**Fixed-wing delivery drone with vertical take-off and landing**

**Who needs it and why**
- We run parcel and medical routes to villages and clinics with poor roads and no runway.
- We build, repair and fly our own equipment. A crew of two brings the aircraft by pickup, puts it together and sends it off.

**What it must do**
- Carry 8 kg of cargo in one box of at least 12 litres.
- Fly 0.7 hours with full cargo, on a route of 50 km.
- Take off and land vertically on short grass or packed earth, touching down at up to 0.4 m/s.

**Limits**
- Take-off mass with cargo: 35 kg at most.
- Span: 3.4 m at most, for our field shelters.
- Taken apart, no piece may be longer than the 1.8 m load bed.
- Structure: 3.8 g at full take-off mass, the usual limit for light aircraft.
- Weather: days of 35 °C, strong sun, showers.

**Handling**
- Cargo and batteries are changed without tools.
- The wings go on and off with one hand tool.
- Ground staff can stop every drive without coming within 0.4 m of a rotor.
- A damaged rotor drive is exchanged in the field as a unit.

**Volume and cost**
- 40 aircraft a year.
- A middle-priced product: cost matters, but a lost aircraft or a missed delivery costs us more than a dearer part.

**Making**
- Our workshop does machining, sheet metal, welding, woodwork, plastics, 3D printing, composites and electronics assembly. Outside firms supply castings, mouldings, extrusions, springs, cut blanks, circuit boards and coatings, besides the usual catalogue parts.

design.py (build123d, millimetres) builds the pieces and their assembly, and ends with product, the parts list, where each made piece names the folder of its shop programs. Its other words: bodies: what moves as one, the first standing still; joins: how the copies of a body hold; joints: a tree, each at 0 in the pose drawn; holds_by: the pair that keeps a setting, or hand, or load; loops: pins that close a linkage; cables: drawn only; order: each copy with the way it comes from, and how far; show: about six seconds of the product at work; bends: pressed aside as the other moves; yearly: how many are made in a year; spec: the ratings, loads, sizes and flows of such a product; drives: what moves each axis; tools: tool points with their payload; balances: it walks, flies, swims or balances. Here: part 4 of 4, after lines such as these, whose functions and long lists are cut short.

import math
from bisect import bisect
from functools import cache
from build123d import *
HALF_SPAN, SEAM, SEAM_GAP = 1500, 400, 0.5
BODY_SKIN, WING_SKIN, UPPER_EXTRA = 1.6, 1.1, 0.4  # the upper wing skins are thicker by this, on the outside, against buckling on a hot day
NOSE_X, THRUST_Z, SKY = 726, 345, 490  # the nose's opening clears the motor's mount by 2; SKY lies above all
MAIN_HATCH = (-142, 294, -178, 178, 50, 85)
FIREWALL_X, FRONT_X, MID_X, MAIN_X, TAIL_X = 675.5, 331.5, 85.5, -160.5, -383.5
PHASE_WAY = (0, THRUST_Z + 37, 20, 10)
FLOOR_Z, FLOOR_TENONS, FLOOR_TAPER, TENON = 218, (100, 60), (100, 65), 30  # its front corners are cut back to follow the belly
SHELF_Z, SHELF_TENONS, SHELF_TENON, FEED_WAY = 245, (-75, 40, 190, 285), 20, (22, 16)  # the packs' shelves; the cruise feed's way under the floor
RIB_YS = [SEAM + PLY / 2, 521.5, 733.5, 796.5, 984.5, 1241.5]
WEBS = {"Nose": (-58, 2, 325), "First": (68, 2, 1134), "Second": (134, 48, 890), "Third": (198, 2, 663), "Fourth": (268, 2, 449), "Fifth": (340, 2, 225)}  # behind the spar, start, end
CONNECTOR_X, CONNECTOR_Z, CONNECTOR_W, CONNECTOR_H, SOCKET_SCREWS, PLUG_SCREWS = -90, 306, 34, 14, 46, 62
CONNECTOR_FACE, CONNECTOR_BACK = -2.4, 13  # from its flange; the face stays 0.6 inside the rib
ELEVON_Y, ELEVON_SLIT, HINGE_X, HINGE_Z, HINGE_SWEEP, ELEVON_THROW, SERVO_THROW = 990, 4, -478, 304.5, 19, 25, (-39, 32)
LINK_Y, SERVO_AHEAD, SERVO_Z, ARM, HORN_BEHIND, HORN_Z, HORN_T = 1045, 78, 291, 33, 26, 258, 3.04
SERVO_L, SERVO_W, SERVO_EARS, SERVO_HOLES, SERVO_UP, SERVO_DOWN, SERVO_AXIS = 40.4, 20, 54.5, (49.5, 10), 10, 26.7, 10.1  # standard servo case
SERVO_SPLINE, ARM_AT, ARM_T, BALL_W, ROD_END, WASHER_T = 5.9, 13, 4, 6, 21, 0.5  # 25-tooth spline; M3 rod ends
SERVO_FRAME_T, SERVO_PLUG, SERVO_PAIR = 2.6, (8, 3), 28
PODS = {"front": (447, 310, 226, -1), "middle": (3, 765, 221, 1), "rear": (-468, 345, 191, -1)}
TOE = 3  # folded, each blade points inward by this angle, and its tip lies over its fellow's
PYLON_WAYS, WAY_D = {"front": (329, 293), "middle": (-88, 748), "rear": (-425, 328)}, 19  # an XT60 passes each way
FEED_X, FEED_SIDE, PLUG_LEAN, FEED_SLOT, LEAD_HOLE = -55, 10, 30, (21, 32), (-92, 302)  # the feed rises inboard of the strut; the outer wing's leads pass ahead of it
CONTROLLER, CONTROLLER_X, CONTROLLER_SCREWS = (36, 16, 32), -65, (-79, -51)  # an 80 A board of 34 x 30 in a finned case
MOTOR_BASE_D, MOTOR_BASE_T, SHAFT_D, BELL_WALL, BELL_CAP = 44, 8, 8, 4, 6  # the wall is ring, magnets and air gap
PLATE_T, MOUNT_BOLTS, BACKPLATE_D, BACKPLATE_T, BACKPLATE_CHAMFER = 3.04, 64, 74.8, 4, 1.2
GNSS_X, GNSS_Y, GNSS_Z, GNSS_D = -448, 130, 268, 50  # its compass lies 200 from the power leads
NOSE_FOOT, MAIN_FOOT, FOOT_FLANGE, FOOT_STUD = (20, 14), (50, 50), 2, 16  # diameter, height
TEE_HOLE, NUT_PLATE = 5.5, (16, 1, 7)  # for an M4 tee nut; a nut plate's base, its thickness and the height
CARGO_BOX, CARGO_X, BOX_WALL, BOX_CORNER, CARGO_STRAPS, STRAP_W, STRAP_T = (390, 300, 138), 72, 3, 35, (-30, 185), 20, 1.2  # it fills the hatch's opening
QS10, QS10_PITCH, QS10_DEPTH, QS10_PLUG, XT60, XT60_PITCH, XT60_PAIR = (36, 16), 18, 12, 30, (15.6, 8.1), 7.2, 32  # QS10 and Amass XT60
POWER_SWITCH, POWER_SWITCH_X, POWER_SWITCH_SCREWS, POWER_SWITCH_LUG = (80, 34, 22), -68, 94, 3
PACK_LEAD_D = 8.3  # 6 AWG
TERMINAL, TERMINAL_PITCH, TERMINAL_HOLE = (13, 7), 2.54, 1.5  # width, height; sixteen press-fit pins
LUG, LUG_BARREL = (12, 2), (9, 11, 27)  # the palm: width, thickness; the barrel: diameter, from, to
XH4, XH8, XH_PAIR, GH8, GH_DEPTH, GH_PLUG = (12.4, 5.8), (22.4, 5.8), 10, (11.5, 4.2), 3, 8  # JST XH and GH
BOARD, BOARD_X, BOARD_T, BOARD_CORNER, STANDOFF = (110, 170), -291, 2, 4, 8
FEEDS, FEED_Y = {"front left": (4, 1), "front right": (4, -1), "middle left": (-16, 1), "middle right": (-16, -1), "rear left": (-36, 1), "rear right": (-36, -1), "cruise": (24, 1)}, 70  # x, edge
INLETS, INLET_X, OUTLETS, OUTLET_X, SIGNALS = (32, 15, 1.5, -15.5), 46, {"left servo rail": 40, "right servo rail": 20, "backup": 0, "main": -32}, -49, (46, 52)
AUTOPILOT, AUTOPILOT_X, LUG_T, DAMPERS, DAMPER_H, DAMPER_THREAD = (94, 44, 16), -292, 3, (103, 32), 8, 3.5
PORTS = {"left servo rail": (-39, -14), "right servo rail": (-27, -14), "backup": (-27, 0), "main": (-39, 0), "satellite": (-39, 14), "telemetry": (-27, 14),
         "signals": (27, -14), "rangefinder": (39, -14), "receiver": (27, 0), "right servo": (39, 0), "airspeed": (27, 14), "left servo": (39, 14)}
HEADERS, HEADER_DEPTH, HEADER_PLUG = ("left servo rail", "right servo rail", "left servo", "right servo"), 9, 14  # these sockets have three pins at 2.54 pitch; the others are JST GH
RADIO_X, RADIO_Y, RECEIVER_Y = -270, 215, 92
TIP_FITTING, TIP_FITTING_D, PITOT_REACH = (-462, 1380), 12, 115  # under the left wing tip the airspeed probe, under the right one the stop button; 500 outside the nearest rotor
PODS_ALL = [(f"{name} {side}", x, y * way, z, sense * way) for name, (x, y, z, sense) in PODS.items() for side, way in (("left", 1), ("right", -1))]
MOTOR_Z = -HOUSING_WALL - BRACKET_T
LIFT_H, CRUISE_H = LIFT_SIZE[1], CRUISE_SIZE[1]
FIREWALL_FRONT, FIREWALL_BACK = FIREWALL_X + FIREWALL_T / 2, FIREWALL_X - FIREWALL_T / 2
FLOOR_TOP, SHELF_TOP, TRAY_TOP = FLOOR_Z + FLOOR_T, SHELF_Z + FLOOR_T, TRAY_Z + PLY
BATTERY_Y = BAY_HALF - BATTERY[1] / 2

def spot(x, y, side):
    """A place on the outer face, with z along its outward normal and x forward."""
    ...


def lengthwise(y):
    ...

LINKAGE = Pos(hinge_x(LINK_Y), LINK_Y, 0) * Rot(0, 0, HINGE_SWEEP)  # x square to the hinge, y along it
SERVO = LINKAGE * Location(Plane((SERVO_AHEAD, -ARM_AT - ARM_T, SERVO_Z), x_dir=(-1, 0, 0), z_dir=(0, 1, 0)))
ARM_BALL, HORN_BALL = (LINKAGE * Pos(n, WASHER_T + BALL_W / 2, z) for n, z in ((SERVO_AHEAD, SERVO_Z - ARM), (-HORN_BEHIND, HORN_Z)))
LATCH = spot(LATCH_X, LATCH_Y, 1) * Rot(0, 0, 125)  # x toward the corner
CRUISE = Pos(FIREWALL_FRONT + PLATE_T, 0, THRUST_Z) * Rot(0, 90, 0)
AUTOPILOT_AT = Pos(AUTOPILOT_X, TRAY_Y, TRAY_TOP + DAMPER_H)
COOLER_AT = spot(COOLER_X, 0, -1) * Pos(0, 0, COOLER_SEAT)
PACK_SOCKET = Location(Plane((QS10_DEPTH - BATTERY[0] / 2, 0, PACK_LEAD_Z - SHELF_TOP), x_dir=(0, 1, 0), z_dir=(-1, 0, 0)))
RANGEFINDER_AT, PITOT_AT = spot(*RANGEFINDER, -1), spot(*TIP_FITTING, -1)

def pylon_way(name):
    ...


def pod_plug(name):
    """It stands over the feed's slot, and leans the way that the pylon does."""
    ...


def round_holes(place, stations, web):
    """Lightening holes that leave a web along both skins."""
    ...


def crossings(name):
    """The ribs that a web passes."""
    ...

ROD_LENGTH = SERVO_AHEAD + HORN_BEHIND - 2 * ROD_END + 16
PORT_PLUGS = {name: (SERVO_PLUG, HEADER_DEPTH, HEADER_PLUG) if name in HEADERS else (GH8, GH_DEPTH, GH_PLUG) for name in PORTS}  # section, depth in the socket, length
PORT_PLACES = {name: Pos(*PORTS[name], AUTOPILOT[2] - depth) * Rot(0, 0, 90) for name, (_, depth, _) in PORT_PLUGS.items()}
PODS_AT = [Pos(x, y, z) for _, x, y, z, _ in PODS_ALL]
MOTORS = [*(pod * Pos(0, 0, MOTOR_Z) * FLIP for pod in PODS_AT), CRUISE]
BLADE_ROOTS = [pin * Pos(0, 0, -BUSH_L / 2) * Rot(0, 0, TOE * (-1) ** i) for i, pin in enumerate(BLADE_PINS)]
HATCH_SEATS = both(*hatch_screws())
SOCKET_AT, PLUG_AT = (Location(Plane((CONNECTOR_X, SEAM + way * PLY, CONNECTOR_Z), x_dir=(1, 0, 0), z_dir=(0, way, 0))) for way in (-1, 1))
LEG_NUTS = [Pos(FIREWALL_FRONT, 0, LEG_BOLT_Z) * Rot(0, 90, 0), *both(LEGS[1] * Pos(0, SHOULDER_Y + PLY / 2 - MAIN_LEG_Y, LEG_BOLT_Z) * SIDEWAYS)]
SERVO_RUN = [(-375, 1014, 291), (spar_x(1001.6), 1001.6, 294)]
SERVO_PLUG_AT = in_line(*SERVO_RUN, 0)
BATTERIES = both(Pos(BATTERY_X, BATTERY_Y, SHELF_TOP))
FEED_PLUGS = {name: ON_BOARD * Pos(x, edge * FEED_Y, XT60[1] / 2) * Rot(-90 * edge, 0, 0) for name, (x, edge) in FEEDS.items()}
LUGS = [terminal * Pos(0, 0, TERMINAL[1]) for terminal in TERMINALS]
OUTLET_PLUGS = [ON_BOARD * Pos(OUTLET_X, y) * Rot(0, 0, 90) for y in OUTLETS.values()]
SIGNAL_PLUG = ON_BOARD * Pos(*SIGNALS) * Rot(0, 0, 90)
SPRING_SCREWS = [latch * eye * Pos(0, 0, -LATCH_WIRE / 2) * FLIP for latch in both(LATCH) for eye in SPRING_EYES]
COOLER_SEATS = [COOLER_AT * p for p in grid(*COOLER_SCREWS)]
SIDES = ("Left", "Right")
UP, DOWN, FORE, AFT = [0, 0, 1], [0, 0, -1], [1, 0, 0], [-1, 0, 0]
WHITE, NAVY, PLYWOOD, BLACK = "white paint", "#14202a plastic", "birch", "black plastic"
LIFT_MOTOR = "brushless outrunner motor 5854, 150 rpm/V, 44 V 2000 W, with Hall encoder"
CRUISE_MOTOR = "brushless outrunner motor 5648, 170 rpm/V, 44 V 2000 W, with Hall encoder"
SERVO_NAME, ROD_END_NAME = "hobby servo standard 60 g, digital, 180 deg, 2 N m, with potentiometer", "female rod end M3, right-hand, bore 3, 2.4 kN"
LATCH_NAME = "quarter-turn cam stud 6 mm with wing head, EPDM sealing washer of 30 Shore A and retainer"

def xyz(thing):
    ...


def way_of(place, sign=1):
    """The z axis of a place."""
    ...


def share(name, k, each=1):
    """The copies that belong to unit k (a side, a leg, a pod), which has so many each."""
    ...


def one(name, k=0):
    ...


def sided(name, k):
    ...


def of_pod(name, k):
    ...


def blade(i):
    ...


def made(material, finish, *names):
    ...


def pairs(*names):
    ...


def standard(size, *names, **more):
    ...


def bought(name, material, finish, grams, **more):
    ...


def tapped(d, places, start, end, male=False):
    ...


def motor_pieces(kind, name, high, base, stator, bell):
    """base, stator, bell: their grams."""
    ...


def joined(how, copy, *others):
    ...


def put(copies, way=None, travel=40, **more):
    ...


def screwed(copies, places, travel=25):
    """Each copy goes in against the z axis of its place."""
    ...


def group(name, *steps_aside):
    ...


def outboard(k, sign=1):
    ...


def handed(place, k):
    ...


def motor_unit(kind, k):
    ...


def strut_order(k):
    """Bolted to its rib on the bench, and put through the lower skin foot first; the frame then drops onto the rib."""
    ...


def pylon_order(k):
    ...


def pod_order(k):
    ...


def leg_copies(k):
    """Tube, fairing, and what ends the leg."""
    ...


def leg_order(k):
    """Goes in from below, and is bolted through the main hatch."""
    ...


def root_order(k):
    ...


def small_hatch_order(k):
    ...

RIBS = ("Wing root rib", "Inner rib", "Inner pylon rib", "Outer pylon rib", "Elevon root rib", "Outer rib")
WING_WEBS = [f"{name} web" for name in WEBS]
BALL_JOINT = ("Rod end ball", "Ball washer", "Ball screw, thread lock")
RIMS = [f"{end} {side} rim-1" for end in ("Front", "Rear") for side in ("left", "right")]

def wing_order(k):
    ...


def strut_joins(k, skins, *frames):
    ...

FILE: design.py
def wing_joins(k):
    skins, elevon_skins = ([sided(f"{face} {part} skin", k) for face in ("lower", "upper")] for part in ("wing", "elevon"))
    return [
        [*skins, "glue"], [*elevon_skins, "glue"],
        *(join for name in ("Wing spar", "Rear spar", *RIBS, *WING_WEBS, "Joiner doubler") for join in joined("glue", one(name, k), *skins)),
        *(join for web, name in zip(WING_WEBS, WEBS) for join in joined("glue", one(web, k), *(one(RIBS[i], k) for i in crossings(name)))),
        *joined("glue", one("Root doubler", k), one(RIBS[0], k), one("Wing spar", k), one("Wing pin", k)), *joined("glue", one("Joiner doubler", k), one(RIBS[2], k), one("Wing spar", k), one("Joiner", k)),
        *joined("glue", sided("wing strip", k), *skins), *joined("glue", one("Switch nut", k), skins[0]),
        *joined("glue", sided("wing tip", k), *skins), *joined("glue", one("Wing spar", k), *(one(rib, k) for rib in RIBS[1:])),
        *joined("glue", one("Joiner", k), *(one(rib, k) for rib in RIBS[:3])), *joined("glue", one("Wing pin", k), *(one(rib, k) for rib in RIBS[:2])),
        *strut_joins(2 + k, skins, one("Wing spar", k)), *joined("glue", sided("servo frame", k), skins[0]),
        *joined("press", sided("servo frame", k), *share("Cover insert", k, 4)),
        *(join for copy in (one("Elevon spar", k), one("Elevon rib", k), one("Horn", k), sided("elevon tip", k)) for join in joined("glue", copy, *elevon_skins)),
        *joined("glue", sided("hinge tape", k), skins[1], elevon_skins[1]),
    ]


BODY_SKINS = ["Lower body skin-1", "Upper body skin-1"]
BOARD_PLUGS = [*share("Feed plug", 0, len(FEEDS)), *share("Outlet plug", 0, len(OUTLETS)), "Signal plug-1"]
AUTOPILOT_PLUGS = [*share("Autopilot plug", 0, len(PORTS) - len(HEADERS)), *share("Header plug", 0, len(HEADERS))]
HATCH_BEAMS = ["Front hatch beam-1", "Rear hatch beam-1"]
BULKHEADS = ["Firewall-1", "Front bulkhead-1", "Middle bulkhead-1", "Main bulkhead-1", "Tail bulkhead-1"]


def body_joins(k):
    """The frames and fittings of one side."""
    firewall, front, middle, main, tail = BULKHEADS
    return [
        *joined("glue", one("Nose keel", k), *BODY_SKINS, firewall, front), *joined("glue", one("Longeron", k), *BODY_SKINS, front, middle, main), *joined("glue", one("Battery shelf", k), one("Longeron", k), middle, *share("Floor nut", k, 2)),
        *joined("glue", one("Shoulder rib", k), *BODY_SKINS, middle, main), *joined("glue", one("Body root rib", k), *BODY_SKINS, middle, main, tail),
        *joined("glue", one("Main leg socket", k), main, one("Longeron", k), one("Shoulder rib", k)), *joined("glue", "Nose leg socket-1", one("Nose keel", k)),
        *joined("press", one("Shoulder rib", k), one("Leg nut", k + 1)), *joined("glue", one("Hatch stringer", k), "Main hatch-1", *HATCH_BEAMS),
        *joined("glue", one("Lock block", k), main, one("Body root rib", k), "Spar socket-1"), *joined("press", one("Lock block", k), one("Lock insert", k)),
        *joined("glue", one("Body root rib", k), "Spar socket-1"), *joined("glue", one("Pin socket", k), one("Body root rib", k), one("Shoulder rib", k)),
        *strut_joins(k, BODY_SKINS, middle), *strut_joins(4 + k, BODY_SKINS, main, tail, "Spar socket-1"), *joined("glue", sided("body strip", k), *BODY_SKINS),
        *joined("glue", "Cargo floor-1", one("End stop", k)), *joined("press", one("Latch", k), one("Latch retainer", k)),
        *joined("glue", sided("hatch rim", k), BODY_SKINS[1], sided("gasket", k)), *joined("press", sided("hatch rim", k), *share("Hatch insert", k, 4)),
        *joined("glue", ("Fin pin-1", "Skid pin-1")[k], "Tail block-1", "Upper fin-1", "Lower fin-1"), *joined("press", one("Battery", k), one("Battery plug", k)),
        *(join for loop in share("Battery strap", k, 2) for join in joined("tie", loop, one("Battery shelf", k), one("Longeron", k), one("Battery", k))),
        *joined("tie", one("Cargo strap", k), "Cargo floor-1", "Cargo box-1", "Cargo lid-1"),
    ]


def elevon_joints(k):
    side, axis = SIDES[k].lower(), way_of(handed(SERVO, k), (1, -1)[k])
    return [
        {"name": f"{side} elevon", "type": "hinge", "on": "airframe", "moves": f"{side} elevon", "at": xyz(handed(LINKAGE * Pos(0, 0, HINGE_Z), k)), "axis": axis, "range": [-ELEVON_THROW, ELEVON_THROW], "flexes": sided("hinge tape", k)},
        {"name": f"{side} servo", "type": "hinge", "on": "airframe", "moves": f"{side} servo arm", "at": xyz(handed(SERVO * Pos(0, 0, SERVO_UP), k)), "axis": axis, "range": list(SERVO_THROW)},
        {"name": f"{side} pushrod", "type": "hinge", "on": f"{side} servo arm", "moves": f"{side} pushrod", "at": xyz(handed(ARM_BALL, k)), "axis": axis},  # the rod ends are balls that work in one plane
    ]


SPREAD = 90 + TOE


def rotor_joints(k):
    name, *_, sense = PODS_ALL[k]
    return [
        {"name": f"{name} rotor", "type": "hinge", "on": "airframe", "moves": f"{name} rotor", "at": xyz(MOTORS[k] * Pos(0, 0, LIFT_H / 2)), "axis": [0, 0, sense]},
        *({"name": f"{name} blade {i + 1}", "type": "hinge", "on": f"{name} rotor", "moves": f"{name} blade {i + 1}", "at": xyz(BLADE_ROOTS[2 * k + i]),
           "axis": (DOWN, UP)[i], "range": [0, 2 * SPREAD], "holds_by": "load"} for i in (0, 1)),  # flung out to SPREAD as the rotor runs up; in cruise the airflow folds it to either side
    ]


def lead(corners, *wires):
    """Wires side by side on straight runs between rounded corners. A wire: diameter, colour, and its two offsets in the bundle."""
    corners = [c.position if isinstance(c, Location) else Vector(c) for c in corners]
    ways = [(b - a).normalized() for a, b in zip(corners, corners[1:])]
    first = Vector(0, 1, 0) if abs(ways[0].Y) < 0.7 else Vector(1, 0, 0)
    first = (first - ways[0] * first.dot(ways[0])).normalized()
    radius, cables = 3.3 * max(wire[0] for wire in wires), []
    for d, colour, across, over in wires:
        offset = first * across + ways[0].cross(first) * over
        through = [(corners[0] + offset, ways[0])]
        for corner, u, v in zip(corners[1:], ways, ways[1:]):
            mitre, half = offset - u * (offset.dot(u + v) / u.dot(u + v)), math.radians(u.get_angle(v)) / 2
            apex, offset, reach = corner + mitre, mitre - v * mitre.dot(v), max(radius * math.tan(half), 3)
            through += [(apex - u * reach, u), (apex + (v - u).normalized() * reach * math.tan(half / 2), (u + v).normalized()), (apex + v * reach, v)]
        through.append((corners[-1] + offset, ways[-1]))
        cables.append({"d": d, "finish": f"{colour} rubber", "through": [["airframe", xyz(point), xyz(way)] for point, way in through]})
    return cables


def cord(d, *corners):
    return lead(corners, (d, "black", 0, 0))


def flipped(k, *points):
    """Points of the left side, for side k."""
    return [Vector(p[0], p[1] * (1, -1)[k], p[2]) for p in points]


def port(name, z):
    """Down from height z to a plug of the autopilot."""
    plug = AUTOPILOT_AT * PORT_PLACES[name] * Pos(0, 0, PORT_PLUGS[name][2])
    return (plug.position.X, plug.position.Y, z), plug


def to_board(name, lane):
    """The last corners of a feed; those from the left first cross the body in their lane."""
    plug = FEED_PLUGS[name]
    crossing = [(lane, 40, LOW_RUN), plug * Pos(0, 0, XT60_PAIR + 25)] if FEEDS[name][1] > 0 else []
    return [*crossing, plug * Pos(0, 0, XT60_PAIR)]


def up_pylon(name, k):
    """From the pod's plug to the skin."""
    return flipped(k, xyz(pod_plug(name) * Pos(0, 0, XT60_PAIR)), xyz(pylon_way(name) * Pos(0, 0, 4)))


def pod_lead(name, k):
    x, y, z, _ = PODS[name]
    return lead(flipped(k, (x + FEED_X, y - CONTROLLER[1] / 2, z - 20), (x + FEED_X, y - FEED_SIDE - 1.5, z - 12), (x + FEED_X, y - FEED_SIDE - 1.5, z + 2), xyz(pod_plug(name))),
                *((d, colour, over, across) for d, colour, across, over in FEED))


def rib_hole(k, x, rise=0):
    return x, RIB_YS[k], round_holes(lengthwise(RIB_YS[k]), [x], 10)[0][1] + rise


def through_wing(x, rise):
    """From the middle pylon, through spar and ribs, to the place x on the wing plug."""
    plug = xyz(PLUG_AT * Pos(0, 0, CONNECTOR_BACK))[1]
    return [*((*corner, CONNECTOR_Z + rise) for corner in WING_WAY), (x, plug + 30, CONNECTOR_Z), (x, plug, CONNECTOR_Z)]


def side_cables(k):
    side, socket = SIDES[k].lower(), xyz(SOCKET_AT * Pos(0, 0, CONNECTOR_BACK))[1]
    power, servo, tip, z = CONNECTOR_X - 8, CONNECTOR_X + 4, CONNECTOR_X + 11, CONNECTOR_Z
    inside = {name: xyz(pylon_way(name) * Pos(0, 0, -depth)) for name, depth in (("front", 20), ("middle", 30), ("rear", 16))}
    front, middle, rear = (to_board(f"{name} {side}", lane) for name, lane in zip(PODS, LANES[1:]))
    turns = [run[0].position.X if k else lane for run, lane in zip((front, middle, rear), LANES[1:])]
    in_body = {"Left": [(tip, 316, z), (-120, 294, HIGH_RUN), (-222, 294, HIGH_RUN), (-250, 215, 305), *port("airspeed", 305)],
               "Right": [(tip, -330, z), (tip, -295, HIGH_RUN), (tip, -215, z), *to_power_switch(-BATTERY_Y - 9, z)]}
    return [
        *(cable for name in PODS for cable in pod_lead(name, k)),
        *lead([*up_pylon("front", k), *flipped(k, inside["front"], (230, 292, 292), (40, 292, 286), (-135, 292, LOW_RUN), (turns[0], 292, LOW_RUN)), *front], *FEED),
        *lead([*up_pylon("middle", k), *flipped(k, inside["middle"], *through_wing(power, 0))], *FEED),
        *lead([*flipped(k, (power, socket, z), (power, 335, z), (-135, 304, LOW_RUN), (turns[1], 304, LOW_RUN)), *middle], *FEED),
        *lead([*up_pylon("rear", k), *flipped(k, inside["rear"], (-364, 323, 287), (turns[2], 323, 287), (turns[2], 290, 284), (turns[2], 265, LOW_RUN)), *rear], *FEED),
        *cord(2.5, *flipped(k, xyz(SERVO * Pos(-SERVO_AXIS, 0, -SERVO_DOWN)), xyz(SERVO * Pos(-SERVO_AXIS, 0, -SERVO_DOWN - 15)), SERVO_RUN[0])),
        *cord(2.5, *flipped(k, xyz(SERVO_PLUG_AT * Pos(0, 0, SERVO_PAIR)), SERVO_RUN[1], (-245, 1000, 294), rib_hole(4, -238, -3), rib_hole(3, -118, -3), (LEAD_HOLE[0], 775, LEAD_HOLE[1] - 2), (PYLON_WAYS["middle"][0], 745, z - 6), *through_wing(servo, -6))),
        *cord(2.5, *flipped(k, xyz(PITOT_AT * Pos(0, TIP_FITTING_D / 2, -14)), rib_hole(5, -385), rib_hole(4, -238, 3), rib_hole(3, -118, 3), (LEAD_HOLE[0], 775, LEAD_HOLE[1] + 2), (PYLON_WAYS["middle"][0], 745, z + 6), *through_wing(tip, 6))),
        *cord(2.5, *flipped(k, (servo, socket, z), (servo, 325, z), (-125, 301, HIGH_RUN), (-230, 301, HIGH_RUN)), *([(-230, 110, 313)] if k else [(-253, 215, 300)]), *port(f"{side} servo", (300, 313)[k])),
        *cord(2.5, *flipped(k, (tip, socket, z)), *in_body[SIDES[k]]),
    ]


FEED = [(4.3, "red", 2.2, 0.8), (4.3, "black", -2.2, 0.8), (2, "white", 0, -1.7)]
PHASES = [(4.3, "black", -5.6, 0), (4.3, "black", -1.2, 0), (4.3, "black", 3.2, 0), (2, "grey", 6.4, 0)]  # and the Hall encoder's lead
POD_PHASES = [(4.3, "black", -6.3, 2.2), (4.3, "black", 6.3, 2.2), (4.3, "black", -6.3, -2.2), (2, "grey", 6.3, -1.2)]  # on both sides of the bracket's screws
LOW_RUN, HIGH_RUN, LANES = 275, 322, (-194, -205, -216, -227)  # under and over the spar socket; where the feeds cross the body
CROSSINGS = [(-141, 276), (-151, 264)]  # x and z where the left pack's plus and minus turn inboard
WING_WAY = [(PYLON_WAYS["middle"][0], 715), (-70, 655), (-106, 606), (-124, 535), (-124, 508)]
CONTROLLER_FRONT, PHASE_END = CONTROLLER_X + CONTROLLER[0] / 2, MOTOR_BASE_D / 2 - 1.2


def to_power_switch(y, z, ahead=6):
    """Down from height z to a control socket on top of a switch."""
    x = POWER_SWITCH_X - POWER_SWITCH[0] / 2 + ahead
    return (x, y, z), (x, y, SHELF_TOP + POWER_SWITCH[2])


def pack_cables(i):
    """One pole of a pack: to its switch, and on to its lug. Those of the left pack cross behind the cargo."""
    minus, way = i in (0, 3), (1, -1)[i // 2]
    pole = (BATTERIES[i // 2] * PACK_SOCKET * Pos((1, -1)[minus] * QS10_PITCH / 2, 0, QS10_PLUG)).position
    lug = (LUGS[i] * Pos(LUG_BARREL[2], 0, LUG[1] + 0.5 - LUG_BARREL[0] / 2)).position
    inlet, back, low = POWER_SWITCH_X + POWER_SWITCH[0] / 2 - 12, POWER_SWITCH_X - POWER_SWITCH[0] / 2, SHELF_TOP + 15
    if way > 0:
        lane, high = CROSSINGS[minus]
        onward = [(lane, pole.Y, high), (lane, lug.Y, lug.Z)]
    else:
        onward = [(back - 12, pole.Y, low), (MAIN_X + 6, lug.Y, lug.Z)]
    wire = (PACK_LEAD_D, ("red", "black")[minus], 0, 0)
    return [*lead([pole, (inlet, pole.Y, pole.Z), (inlet, pole.Y, SHELF_TOP + POWER_SWITCH[2])], wire), *lead([(back, pole.Y, low), *onward, lug], wire)]


def cruise_cables():
    feed, phases = (COOLER_AT * Pos(way * CONTROLLER[0] / 2, 0, -16) for way in (-1, 1))
    drop, slot, low = FIREWALL_FRONT + PLATE_T + MOTOR_BASE_T / 2 + 0.5, (PHASE_WAY[0], PHASE_WAY[1] + 2), FLOOR_Z - FEED_WAY[1] / 2
    plug = FEED_PLUGS["cruise"]
    return [
        *lead([feed, feed * Pos(-18, 0), (FRONT_X + 6, 0, FLOOR_TOP), (FRONT_X - 30, 0, low), (MAIN_X + 30, 0, low), (MAIN_X - 10, 0, FLOOR_TOP + 6), (-225, 0, 262), plug * Pos(0, 0, XT60_PAIR + 25), plug * Pos(0, 0, XT60_PAIR)], *FEED),
        *lead([phases, phases * Pos(25, 0), (600, *slot), (drop, *slot), (drop, 0, THRUST_Z + PHASE_END)], *PHASES),
    ]


def avionics_cables():
    receiver = (RADIO_X + 16, RECEIVER_Y - 6)
    return [
        *(cable for k, (plug, name) in enumerate(zip(OUTLET_PLUGS, OUTLETS)) for cable in cord(3, plug * Pos(0, 0, XH_PAIR), plug * Pos(0, 0, 30 + 4 * k), *port(name, 300 + 4 * k))),
        *cord(4, SIGNAL_PLUG * Pos(0, 0, XH_PAIR), SIGNAL_PLUG * Pos(0, 0, 33), *port("signals", 303)),
        *cord(2.5, (GNSS_X + GNSS_D / 2, GNSS_Y, GNSS_Z + 8), (-400, GNSS_Y, GNSS_Z + 12), (-365, GNSS_Y, GNSS_Z + 12), (-358, 169, 298), *port("satellite", 298)),
        *cord(2.5, (RADIO_X, RADIO_Y, TRAY_TOP + 13), (RADIO_X, RADIO_Y, 310), *port("telemetry", 310)),
        *cord(2.5, (RADIO_X, RECEIVER_Y, TRAY_TOP + 12), (RADIO_X, RECEIVER_Y, 309), *port("receiver", 309)),
        *cord(2.5, (*receiver, TRAY_TOP + 12), (*receiver, HIGH_RUN + 5), (-215, 9 - BATTERY_Y, HIGH_RUN + 5), *to_power_switch(9 - BATTERY_Y, HIGH_RUN + 5)),
        *cord(3, *to_power_switch(-BATTERY_Y, 296, 18)[::-1], (-140, -BATTERY_Y, 296), (-140, BATTERY_Y, 296), *to_power_switch(BATTERY_Y, 296, 18)),
        *cord(2.5, RANGEFINDER_AT * Pos(0, 0, -BODY_SKIN - 20.2), RANGEFINDER_AT * Pos(0, 0, -36), (-244, 48, 298), *port("rangefinder", 298)),
    ]


def flight(rotors, propeller, blades, left, right):
    """A pose of the show."""
    return {"propeller": propeller, "left servo": left, "right servo": right, **{f"{pod[0]} rotor": rotors for pod in PODS_ALL}, **{f"{pod[0]} blade {i}": blades for pod in PODS_ALL for i in (1, 2)}}


product = {
    "name": "Fixed-wing VTOL delivery drone",
    "yearly": 40,
    "balances": True,
    "pieces": {
        **made("ASA", WHITE, "Lower body skin", "Upper body skin", "Main hatch", *pairs("lower wing skin", "upper wing skin", "lower elevon skin", "upper elevon skin")),
        **made("plywood", PLYWOOD, *(copy[:-2] for copy in BULKHEADS), "Nose keel", "Longeron", "Shoulder rib", "Body root rib", "Cargo floor", "Battery shelf", "Power tray", "Avionics tray",
               "End stop", *(f"{name.capitalize()} strut rib" for name in PODS), "Wing spar", "Rear spar", *RIBS, *WING_WEBS, "Root doubler", "Joiner doubler", "Elevon spar", "Elevon rib", "Hatch stringer", *(copy[:-2] for copy in HATCH_BEAMS)),
        **made("ASA", WHITE, "Leg fairing", "Nose leg fairing", "Cooler frame", "Pod housing", "Spinner", *pairs("hatch", "wing tip", "elevon tip", "servo cover")),
        **made("ASA", BLACK, "Tail block", "Lock block", "Nose leg socket", "Main leg socket", "Hatch tongue", *(copy[:-2] for copy in RIMS), *pairs("hatch rim", "servo frame")),
        **made("ASA", NAVY, *(of_pod("pylon", k)[:-2] for k in range(6))),
        **made("ASA", "#e0952a plastic", "Upper fin", "Fin fillet", "Lower fin"),
        **made("aluminium 6061-T6", "black anodised", "Rotor yoke", "Tie plate", *(f"{name.capitalize()} strut" for name in PODS)),
        **made("aluminium 6061-T6", "aluminium", "Horn", "Backplate", "Propeller washer", "Cruise motor mount", "Cooling plate"),
        **made("aluminium 7075-T6", "aluminium", "Leg tube", "Nose leg tube"),
        **made("aluminium 5052-H32", "aluminium", "Motor bracket"),
        **made("phosphor bronze", "bronze", "Blade bush"),
        **made("FR4", "green", "Power board"),
        **motor_pieces("Lift", LIFT_MOTOR, LIFT_H, 47, 195, 138),
        **motor_pieces("Cruise", CRUISE_MOTOR, CRUISE_H, 45, 155, 125),
        "Motor controller": bought("brushless motor controller (ESC) 12S 80 A, with current limit, brake and rotor parking", "aluminium", "black anodised", 42, threads=tapped(3, [Pos(x, 0) for x in CONTROLLER_SCREWS], 0, -7)),
        "Clockwise blade": bought("folding carbon rotor blade 22 x 10 inch, clockwise", "carbon fibre", "#1c1c20 paint", 30),
        "Anticlockwise blade": bought("folding carbon rotor blade 22 x 10 inch, anticlockwise", "carbon fibre", "#1c1c20 paint", 30),
        "Propeller": bought("wooden propeller 20 x 12 inch, varnished and balanced", "beech", "#b98a55 paint", 60),
        "Servo case": bought(SERVO_NAME, "plastic", BLACK, 52),
        "Servo output": bought(SERVO_NAME, "aluminium", "aluminium", 8, threads=tapped(3, [Pos(ARM, 0)], ARM_AT + ARM_T, ARM_AT)),
        "Rod end": bought(ROD_END_NAME, "zinc steel", "zinc steel", 4.5, threads=tapped(3, [Pos()], -ROD_END, 10 - ROD_END)),
        "Rod end ball": bought(ROD_END_NAME, "bearing steel", "chrome", 1.5),
        # The carbon tubes come cut to length; socket and joiners are drilled together for the lock screws, with the wings in place
        "Spar socket": bought("carbon tube 34 x 30.2, 800 long", "carbon fibre", BLACK, 237),
        "Joiner": bought("carbon tube 30 x 26, 590 long", "carbon fibre", BLACK, 161),
        "Pin socket": bought("carbon tube 15 x 12.2, 134 long", "carbon fibre", BLACK, 12),
        "Wing pin": bought("carbon tube 12 x 10, 205 long", "carbon fibre", BLACK, 11),
        "Fin pin": bought("carbon tube 10 x 8, 170 long", "carbon fibre", BLACK, 7.5),
        "Skid pin": bought("carbon tube 10 x 8, 308 long", "carbon fibre", BLACK, 13.5),
        "Skid cap": bought("rubber end cap for a 10 tube", "rubber", "black rubber", 2),
        **{name: bought("glass-fibre tape 30 x 0.3, laid up wet", "fabric", "white", grams, flexible=True) for part, grams in (("wing strip", 17), ("body strip", 8)) for name in pairs(part)},
        **{name: bought("aramid hinge tape 20 x 0.3", "fabric", "white", 3, flexible=True) for name in pairs("hinge tape")},
        **{name: bought("self-adhesive soft foam sealing strip 5 x 3", "foam", "black", grams) for name, grams in (("Main gasket", 3), ("Left gasket", 1), ("Right gasket", 1))},
        "Latch": bought(LATCH_NAME, "steel", "blackened steel", 5),
        "Latch washer": bought(LATCH_NAME, "rubber EPDM", "black rubber", 0.2),
        "Latch retainer": bought(LATCH_NAME, "steel", "blackened steel", 0.15),
        "Latch spring": bought("S-spring for a 6 mm quarter-turn stud, spring wire 1.2", "spring steel", "steel", 0.7, flexible=True),
        "Hatch screw": bought("sealing button screw M3 x 8, stainless, with O-ring under the head", "stainless steel", "stainless steel", 0.6, threads=tapped(3, [Pos()], 0, -8, True)),
        "Nose foot": bought("rubber tube foot for a 12.7 bore", "rubber", "black rubber", 7),
        "Foot": bought("cellular polyurethane buffer 50 x 50 with M8 stud, 30 N/mm", "rubber", "black rubber", 50, threads=tapped(8, [Pos()], MAIN_FOOT[1], MAIN_FOOT[1] + FOOT_STUD, True)),
        "Foot insert": bought("knurled tube insert M8 for a 12.7 bore, aluminium", "aluminium", "aluminium", 4, threads=tapped(8, [Pos()], -FOOT_FLANGE, FOOT_STUD)),
        "Wing socket": bought("wing connector socket, 2 x 60 A and 8 signals", "plastic", BLACK, 14, threads=tapped(3, [Pos(way * SOCKET_SCREWS / 2, 0) for way in (1, -1)], 0, 6)),
        "Wing plug": bought("wing connector plug, 2 x 60 A and 8 signals", "plastic", BLACK, 16, threads=tapped(3, [Pos(way * PLUG_SCREWS / 2, 0) for way in (1, -1)], 0, 6)),
        "Battery": bought("lithium-ion battery pack 12S 44.4 V 15 Ah, 12 C, with 200 A fuse, thermistor and a protection board in its charge lead", "plastic", "#2a3f6e plastic", 3200),
        "Battery plug": bought("QS10 anti-spark plug 180 A", "plastic", BLACK, 25),
        "Power switch": bought("solid-state battery switch 60 V, 200 A, with precharge, two latching stop inputs on its own standby supply and a link to its twin", "aluminium", "black anodised", 85),
        "Inlet terminal": bought("press-fit power terminal M5, 16 pins, 240 A, tinned brass", "brass", "tin", 10, threads=tapped(5, [Pos()], TERMINAL[1], 0)),
        "Lug": bought("crimp cable lug 6 AWG, M5, tinned copper", "copper", "tin", 7),
        "Autopilot plug": bought("JST GH plug, up to 8 pins, with latch", "plastic", "white plastic", 0.3),
        "Header plug": bought("keyed plug with latch, 3 pins, 2.54 pitch, 3 A", "plastic", BLACK, 0.5),
        "Feed plug": bought("XT60IPW connector pair 60 A with signal pin", "plastic", "yellow plastic", 7),
        "Pod plug": bought("XT60I in-line connector pair 60 A with signal pin", "plastic", "yellow plastic", 7),
        "Servo plug": bought("in-line connector pair, 3 pins, 2.54 pitch, 3 A", "plastic", BLACK, 1),
        "Outlet plug": bought("JST XH connector pair, 4 pins, 3 A", "plastic", "white plastic", 1),
        "Signal plug": bought("JST XH connector pair, 8 pins", "plastic", "white plastic", 2),
        "Battery strap": bought("hook-and-loop strap 20 wide", "fabric", "black", 7, flexible=True),
        "Cargo strap": bought("hook-and-loop strap 20 wide", "fabric", "black", 15, flexible=True),
        "Cargo box": bought("box 390 x 300 x 135 of twin-wall polypropylene 3 thick, 500 g/m2, 14.5 litres", "plastic", "grey plastic", 155),
        "Cargo lid": bought("lid of the polypropylene box", "plastic", "grey plastic", 65),
        "Autopilot": bought("autopilot with IMU, compass, barometer and servo rail, 5 V 3 W", "plastic", "#d9701e plastic", 75),
        "Damper": bought("rubber vibration mount 9 x 8, M3 female-female", "rubber", "black rubber", 2, threads=[*tapped(3, [Pos()], 0, DAMPER_THREAD), *tapped(3, [Pos()], DAMPER_H, DAMPER_H - DAMPER_THREAD)]),
        "Telemetry radio": bought("telemetry radio 868 MHz with aerial, 5 V 4 W", "plastic", BLACK, 30),

        "Control receiver": bought("control receiver 2.4 GHz with aerial, 5 V 0.5 W", "plastic", BLACK, 15),
        "Satellite receiver": bought("GNSS receiver with compass, 5 V 1 W", "plastic", BLACK, 32),
        "Rangefinder": bought("laser rangefinder sensor, 5 V 0.6 W", "plastic", BLACK, 15),
        "Airspeed probe": bought("pitot probe with pressure sensor, M12 stem, 5 V 0.1 W", "aluminium", "aluminium", 14, threads=tapped(12, [Pos()], 0, -12, True)),
        "Arming switch": bought("latching arming and stop push button 12 mm, sealed, 5 V", "plastic", "red plastic", 6, threads=tapped(12, [Pos()], 0, -12, True)),
        "Switch nut": bought("panel nut M12 x 1, 14 across flats", "brass", "chrome", 1, threads=tapped(12, [Pos()], 0, 3)),
        "Standoff": bought("hexagon standoff M3 x 8, female-female, 5.5 across flats, brass", "brass", "brass", 1.41, threads=[*tapped(3, [Pos()], 0, STANDOFF / 2), *tapped(3, [Pos()], STANDOFF, STANDOFF / 2)]),
        **{name: bought("tee nut M4 x 8, four prongs, steel", "steel", "zinc steel", 2, threads=tapped(4, [Pos()], -6.9, 1.1)) for name in ("Tee nut", "Leg nut")},
        "Floor nut": bought("self-locking nut plate M4 with a bonding base 16, steel", "steel", "zinc steel", 2.4, threads=tapped(4, [Pos()], 0, NUT_PLATE[2])),
        "Strut washer": bought("large or penny washer ISO7093 M4, 12 x 1, zinc steel", "mild steel", "zinc steel", 0.77),
        "Lock insert": bought("heat-set insert M4 x 8, 6.3 over the knurl, for a 5.6 hole, brass", "brass", "brass", 1, threads=tapped(4, [Pos()], 0, -8)),
        # Machine screws that are not named with thread lock have a nylon locking patch, which does not attack ASA.
        **standard("INSERT M3x4", "Hatch insert", "Cover insert", "Cooler insert"), **standard("ISO7380 M5x8", "Terminal screw, thread lock"), **standard("ISO4762 M4x16", "Switch screw"),
        **standard("ISO7380 M3x6", "Cover screw", "Cooler screw", "Board screw", "Tray screw", "Autopilot screw"), **standard("ISO7380 M3x10", "Housing screw"),
        **standard("ISO7380 M3x8", "Pod screw", finish="stainless steel"), **standard("ISO7380 M3x8", "Controller screw", "Socket screw", "Plug screw"),
        **standard("ISO7380 M4x10", "Motor screw, thread lock"), **standard("ISO4762 M4x12", "Mount screw, thread lock"), **standard("ISO7380 M4x16", "Blade screw, thread lock"),
        **standard("ISO4762 M3x10", "Ball screw, thread lock"), **standard("ISO4762 M3x14", "Spinner screw"), **standard("ISO4762 M3x30", "Propeller screw, thread lock"),
        **standard("ISO7380 M4x12", "Strut bolt"), **standard("ISO7380 M4x10", "Bracket screw"), **standard("ISO4762 M4x50", "Nose leg bolt"), **standard("ISO4762 M4x80", "Main leg bolt"), **standard("ISO4762 M4x55", "Wing lock screw"),
        **standard("ISO10642 M3x12", "Yoke screw, thread lock"), **standard("ISO7089 M4", "Leg washer"), **standard("ISO4032 M3", "Lock nut"), **standard("ISO7089 M3", "Ball washer"), **standard(f"ROD M3x{ROD_LENGTH}", "Pushrod"),
        **standard("TAPPING 2.9x9.5", "Servo screw"), **standard("TAPPING 2.9x6.5", "Spring screw"),
    },
    "bodies": {
        "airframe": BODY_SKINS,
        "propeller": ["Cruise motor bell-1", "Backplate-1", "Propeller-1", "Propeller washer-1", "Spinner-1", *share("Propeller screw, thread lock", 0, 4), *share("Spinner screw", 0, 2)],
        **{f"{pod[0]} rotor": [one("Lift motor bell", k), one("Rotor yoke", k), one("Tie plate", k), *share("Yoke screw, thread lock", k, 4), *share("Blade bush", k, 2), *share("Blade screw, thread lock", k, 2)] for k, pod in enumerate(PODS_ALL)},
        **{f"{pod[0]} blade {i + 1}": [blade(2 * k + i)] for k, pod in enumerate(PODS_ALL) for i in (0, 1)},
        **{f"{side.lower()} {name}": copies for k, side in enumerate(SIDES) for name, copies in {
            "elevon": [sided("upper elevon skin", k), sided("lower elevon skin", k), one("Elevon spar", k), one("Elevon rib", k), sided("elevon tip", k), one("Horn", k), *(one(name, 2 * k + 1) for name in BALL_JOINT)],
            "servo arm": [one("Servo output", k), *(one(name, 2 * k) for name in BALL_JOINT)],
            "pushrod": [one("Pushrod", k), *share("Rod end", k, 2), *share("Lock nut", k, 2)],
            "latch": [one("Latch", k), one("Latch retainer", k)],
        }.items()},
    },
    "joins": [
        [*BODY_SKINS, "glue"], [BULKHEADS[0], BODY_SKINS[1], "glue"], *(join for copy in (*BULKHEADS[1:], "Tail block-1") for join in joined("glue", copy, *BODY_SKINS)),
        *joined("glue", "Cargo floor-1", *BULKHEADS[1:4]),
        *joined("glue", "Power tray-1", *BULKHEADS[3:]), *joined("glue", "Avionics tray-1", *BULKHEADS[3:], "Telemetry radio-1", "Control receiver-1"),
        *joined("glue", "Tail block-1", BULKHEADS[4], "Satellite receiver-1"), *joined("press", BULKHEADS[0], *share("Tee nut", 0, 4), "Leg nut-1"), [BULKHEADS[0], "Nose leg socket-1", "glue"],
        *joined("glue", BODY_SKINS[0], "Lower fin-1", "Rangefinder-1", "Cooler frame-1"), *joined("glue", BODY_SKINS[1], "Upper fin-1", "Fin fillet-1", *RIMS), ["Upper fin-1", "Fin fillet-1", "glue"],
        *joined("glue", "Main gasket-1", *RIMS), *joined("glue", "Main hatch-1", "Hatch tongue-1", *HATCH_BEAMS), ["Hatch tongue-1", HATCH_BEAMS[0], "glue"],
        *joined("solder", "Power board-1", *BOARD_PLUGS, *share("Inlet terminal", 0, 4)), *joined("press", "Autopilot-1", *AUTOPILOT_PLUGS),
        *joined("press", "Cooler frame-1", *share("Cooler insert", 0, 4)), ["Skid pin-1", "Skid cap-1", "press"],
        *(join for tube, fairing, end, *_ in map(leg_copies, range(3)) for join in ([tube, fairing, "glue"], [tube, end, "press"])),
        *(join for k in range(2) for join in (*body_joins(k), *wing_joins(k))),
    ],
    "joints": [
        {"name": "propeller", "type": "hinge", "on": "airframe", "moves": "propeller", "at": xyz(CRUISE * Pos(0, 0, CRUISE_H / 2)), "axis": FORE},
        *(joint for k in range(6) for joint in rotor_joints(k)),
        *(joint for k in range(2) for joint in elevon_joints(k)),
        *({"name": f"{side.lower()} latch", "type": "hinge", "on": "airframe", "moves": f"{side.lower()} latch", "at": xyz(handed(LATCH, k)), "axis": way_of(handed(LATCH, k)),
           "range": [0, 90], "holds_by": [one("Latch spring", k), one("Latch", k)]} for k, side in enumerate(SIDES)),
    ],
    "bends": [[one("Latch spring", k), one("Latch", k)] for k in range(2)],
    "loops": [{"between": [f"{side.lower()} pushrod", f"{side.lower()} elevon"], "at": xyz(handed(HORN_BALL, k)), "axis": way_of(handed(SERVO, k))} for k, side in enumerate(SIDES)],
    # At 31 kg (8 kg of cargo in) a lift rotor hovers at 51 N, 4150 rpm and 1.5 N m, and gives 90 N at 5500 rpm and 2.7 N m, 1.8 times the weight for all six; cruise at 26 m/s asks 1.3 N m; an elevon asks 0.8 N m of its servo at 35 m/s.
    # A lift motor's stator is 50 x 28: its rating is 18 kPa at the air gap, in the rotor's own draught.
    "drives": [
        {"joint": "propeller", "by": ["Cruise motor stator-1", "Cruise motor bell-1"], "rated": 1.6, "peak": 2.5, "speed": 7000 * 6},
        *({"joint": f"{pod[0]} rotor", "by": [one("Lift motor stator", k), one("Lift motor bell", k)], "rated": 2, "peak": 3.2, "speed": 5500 * 6} for k, pod in enumerate(PODS_ALL)),
        *({"joint": f"{side.lower()} servo", "by": [one("Servo case", k), one("Servo output", k)], "rated": 1, "peak": 2, "speed": 400} for k, side in enumerate(SIDES)),
    ],
    "tools": [{"on": "Cargo box-1", "at": [CARGO_X, 0, FLOOR_TOP + BOX_WALL], "payload_kg": 8}],
    # Rails: 44.4 V from two 12S packs, which are charged and used as a pair; each on 6 AWG through its QS10 (180 A) and its own power switch to the board's terminals and shunts.
    #   Together 115 A in hover, 160 A in transition, and 351 A with all controllers at their limits, which is 176 A a pack; one pack alone bears hover and transition.
    #   5.2 V 3 A main and 5.2 V 3 A backup for the autopilot, which feeds its sensors and radios; 6.8 V 3 A for each servo. All four from converters on the board, each behind its own fuse and surge clamp.
    # Six lift motors (limited to 51 A, 3.2 N m) and the cruise motor (limited to 45 A, 2.5 N m, which the propeller takes at 6300 rpm standing): each on three 12 AWG phase wires and a Hall lead
    #   from its own 80 A controller, which also brakes and parks it; each controller on a 12 AWG silicone pair (60 A) and a signal wire from an XT60 of the board, behind its own 60 A fuse.
    #   Each pod unplugs in its pylon, and the middle ones pass the wing connectors. The eight-core lead brings the signals from the autopilot.
    # Two servos (2.5 A stalled): three-core 22 AWG leads from the autopilot's servo rails, through the wing connectors; each rail enters and leaves the autopilot by a 3 A header plug.
    # Satellite receiver and airspeed probe (CAN), telemetry radio and control receiver (serial), rangefinder (I2C): one lead each to the autopilot; the current monitor shares the main supply's lead.
    # The stop button at the right wing tip, and a channel of the control receiver, are wired to the right power switch, past the autopilot, and a link passes both on to the left one: either takes the packs off all drives.
    #   The receiver loses its supply with the drives, so the switch keeps a stop until the button is pressed and released; a silent receiver neither stops nor restarts it.
    #   The hatch is loaded and shut with the button latched in, and the aircraft is armed from the wing tip.
    # The looms are laced to the frames that they pass, with slack behind each plug, and the phase wires have bullet plugs; neither is drawn
    "cables": [
        *(cable for i in range(4) for cable in pack_cables(i)),
        *(cable for pod in PODS_AT for cable in lead([pod * Pos(x, 0, MOTOR_Z - MOTOR_BASE_T / 2 - 0.5) for x in (CONTROLLER_FRONT, -PHASE_END)], *POD_PHASES)),
        *side_cables(0), *side_cables(1), *cruise_cables(), *avionics_cables(),
    ],
    "order": [
        put(BODY_SKINS[0]),
        put([sided("body strip", k) for k in range(2)], UP),
        group("power board", put("Power board-1"), put(share("Inlet terminal", 0, 4), UP), put(BOARD_PLUGS, UP)),
        group("frame",
              put(BULKHEADS[2]), put("Cargo floor-1", UP, 200), put(BULKHEADS[1], FORE), put([*share("Longeron", 0, 2), *share("Shoulder rib", 0, 2)], UP, 200),
              *(put(one("Battery shelf", k), outboard(k, -1), 50) for k in range(2)), put(share("Floor nut", 0, 4), DOWN),
              put(BULKHEADS[3], AFT), put(share("Main leg socket", 0, 2), DOWN, 100), *screwed(["Leg nut-2", "Leg nut-3"], LEG_NUTS[1:], 15),
              put(["Power tray-1", "Avionics tray-1"], AFT), put(BULKHEADS[4], AFT), put("Tail block-1", AFT), put(share("End stop", 0, 2), UP), *root_order(0), *root_order(1),
              put(share("Nose keel", 0, 2), FORE), put(BULKHEADS[0], FORE), put(share("Tee nut", 0, 4), AFT, 15), put("Leg nut-1", FORE, 15),
              put("Nose leg socket-1", DOWN, 70), put(share("Power switch", 0, 2), UP, 180), put(share("Switch screw", 0, 4), UP, 180),
              put([*share("Standoff", 0, 4), *share("Damper", 0, 4)], UP, 130), put(share("Tray screw", 0, 8), DOWN, 15),
              put("@power board", UP, 130), put(["Telemetry radio-1", "Control receiver-1", "Satellite receiver-1"], UP, 120)),
        put("Rangefinder-1", way_of(RANGEFINDER_AT, -1)),
        *(step for k in (0, 1, 4, 5) for step in strut_order(k)), put("@frame", UP, 400), put("Spar socket-1", outboard(0), 2 * SEAM + 20),
        *(group(f"{SIDES[k].lower()} hatch rim", put(sided("hatch rim", k)), *screwed(share("Hatch insert", k, 4), HATCH_SEATS[4 * k :], 12)) for k in range(2)),
        *(group(f"{SIDES[k].lower()} rear rim", put(RIMS[2 + k]), put(one("Latch spring", k), way_of(handed(LATCH, k), -1), 15), *screwed(share("Spring screw", k, 2), SPRING_SCREWS[2 * k :], 12)) for k in range(2)),
        group("back", put(BODY_SKINS[1]), *(put(copy, DOWN) for copy in (*RIMS[:2], "@left rear rim", "@right rear rim", "@left hatch rim", "@right hatch rim"))), put("@back", UP, 200),
        group("cooler frame", put("Cooler frame-1"), *screwed(share("Cooler insert", 0, 4), COOLER_SEATS, 12)), put("@cooler frame", way_of(COOLER_AT)),
        group("cruise controller", put("Cooling plate-1"), put(one("Motor controller", 6), way_of(COOLER_AT, -1)), put([one("Controller screw", 6), one("Controller screw", 7)], way_of(COOLER_AT), 15)),
        put("@cruise controller", way_of(COOLER_AT)), put(share("Cooler screw", 0, 4), way_of(COOLER_AT), 15),
        put(["Fin pin-1", "Skid pin-1"], UP, 320), put("Upper fin-1", UP, 100), put("Fin fillet-1", UP), put("Lower fin-1", DOWN, 220), put("Skid cap-1", DOWN), *(step for k in range(3) for step in leg_order(k)),
        put(share("Board screw", 0, 4), UP, 110), put(share("Lug", 0, 4), path=[[0, 0, 12], [-25, 0, 0], [0, 0, 100]]), put(share("Terminal screw, thread lock", 0, 4), UP, 110),
        put("Autopilot-1", UP, 110), put(share("Autopilot screw", 0, 4), UP, 110), put(AUTOPILOT_PLUGS, UP, 110),
        *(step for k in (0, 1, 4, 5) for step in (*pylon_order(k), *pod_order(k))),
        group("cruise motor", put("Cruise motor mount-1"), put(motor_unit("Cruise", 0), FORE), put(share("Motor screw, thread lock", 6, 4), AFT)), put("@cruise motor", FORE, 70), put(share("Mount screw, thread lock", 0, 4), FORE, 70),
        put("Backplate-1", FORE), put("Propeller-1", FORE), put("Propeller washer-1", FORE), put(share("Propeller screw, thread lock", 0, 4), FORE), put("Spinner-1", FORE), put(share("Spinner screw", 0, 2), FORE, 60),
        *wing_order(0), *wing_order(1), *small_hatch_order(0), *small_hatch_order(1), put("Main gasket-1", UP),
        *(put(one("Battery", k), path=[outboard(k, -90), [-55, 0, 0], [0, 0, 200]]) for k in range(2)), *(put(one("Battery plug", k), path=[[-20, 0, 0], outboard(k, -90), [0, 0, 150]]) for k in range(2)), put(share("Battery strap", 0, 4), in_place="threaded"),
        put("Cargo box-1", UP, 220), put("Cargo lid-1", UP, 90), put(share("Cargo strap", 0, 2), in_place="threaded"),
        group("main hatch", put("Main hatch-1"), put("Hatch tongue-1", DOWN), put(HATCH_BEAMS, DOWN), put(share("Hatch stringer", 0, 2), DOWN),
              *(put(copies, way_of(handed(LATCH, k), way), 20) for k in range(2) for copies, way in (([one("Latch", k), one("Latch washer", k)], 1), (one("Latch retainer", k), -1)))),
        put("@main hatch", path=[[-10, 0, 0.1], [0, 0, 60]], turn={"at": xyz(spot(MAIN_HATCH[1], 0, 1)), "axis": [0, 1, 0], "angle": 2}),
    ],
    "show": [
        {"move": flight(0, 0, 0, 30, -38), "seconds": 0.5},
        {"move": flight(0, 0, 0, -38, 30), "seconds": 0.6},
        {"move": flight(360, 0, SPREAD, 0, 0), "seconds": 1},
        {"move": flight(1440, 0, SPREAD, 0, 0), "seconds": 1.2, "steady": True},
        {"move": flight(2520, 1080, SPREAD, 20, 20), "seconds": 1.2, "steady": True},
        {"move": flight(2880, 2160, 0, -20, 20), "seconds": 1},
        {"move": flight(2880, 2880, 0, 0, 0), "seconds": 0.7, "steady": True},
    ],
    "spec": {"grams": 20400, "size": [None, 2 * HALF_SPAN, None], "volts": 44.4, "watts": 1300, "run_hours": 0.7},  # the mass is an estimate, with batteries and without cargo; watts is the mean of a flight
}
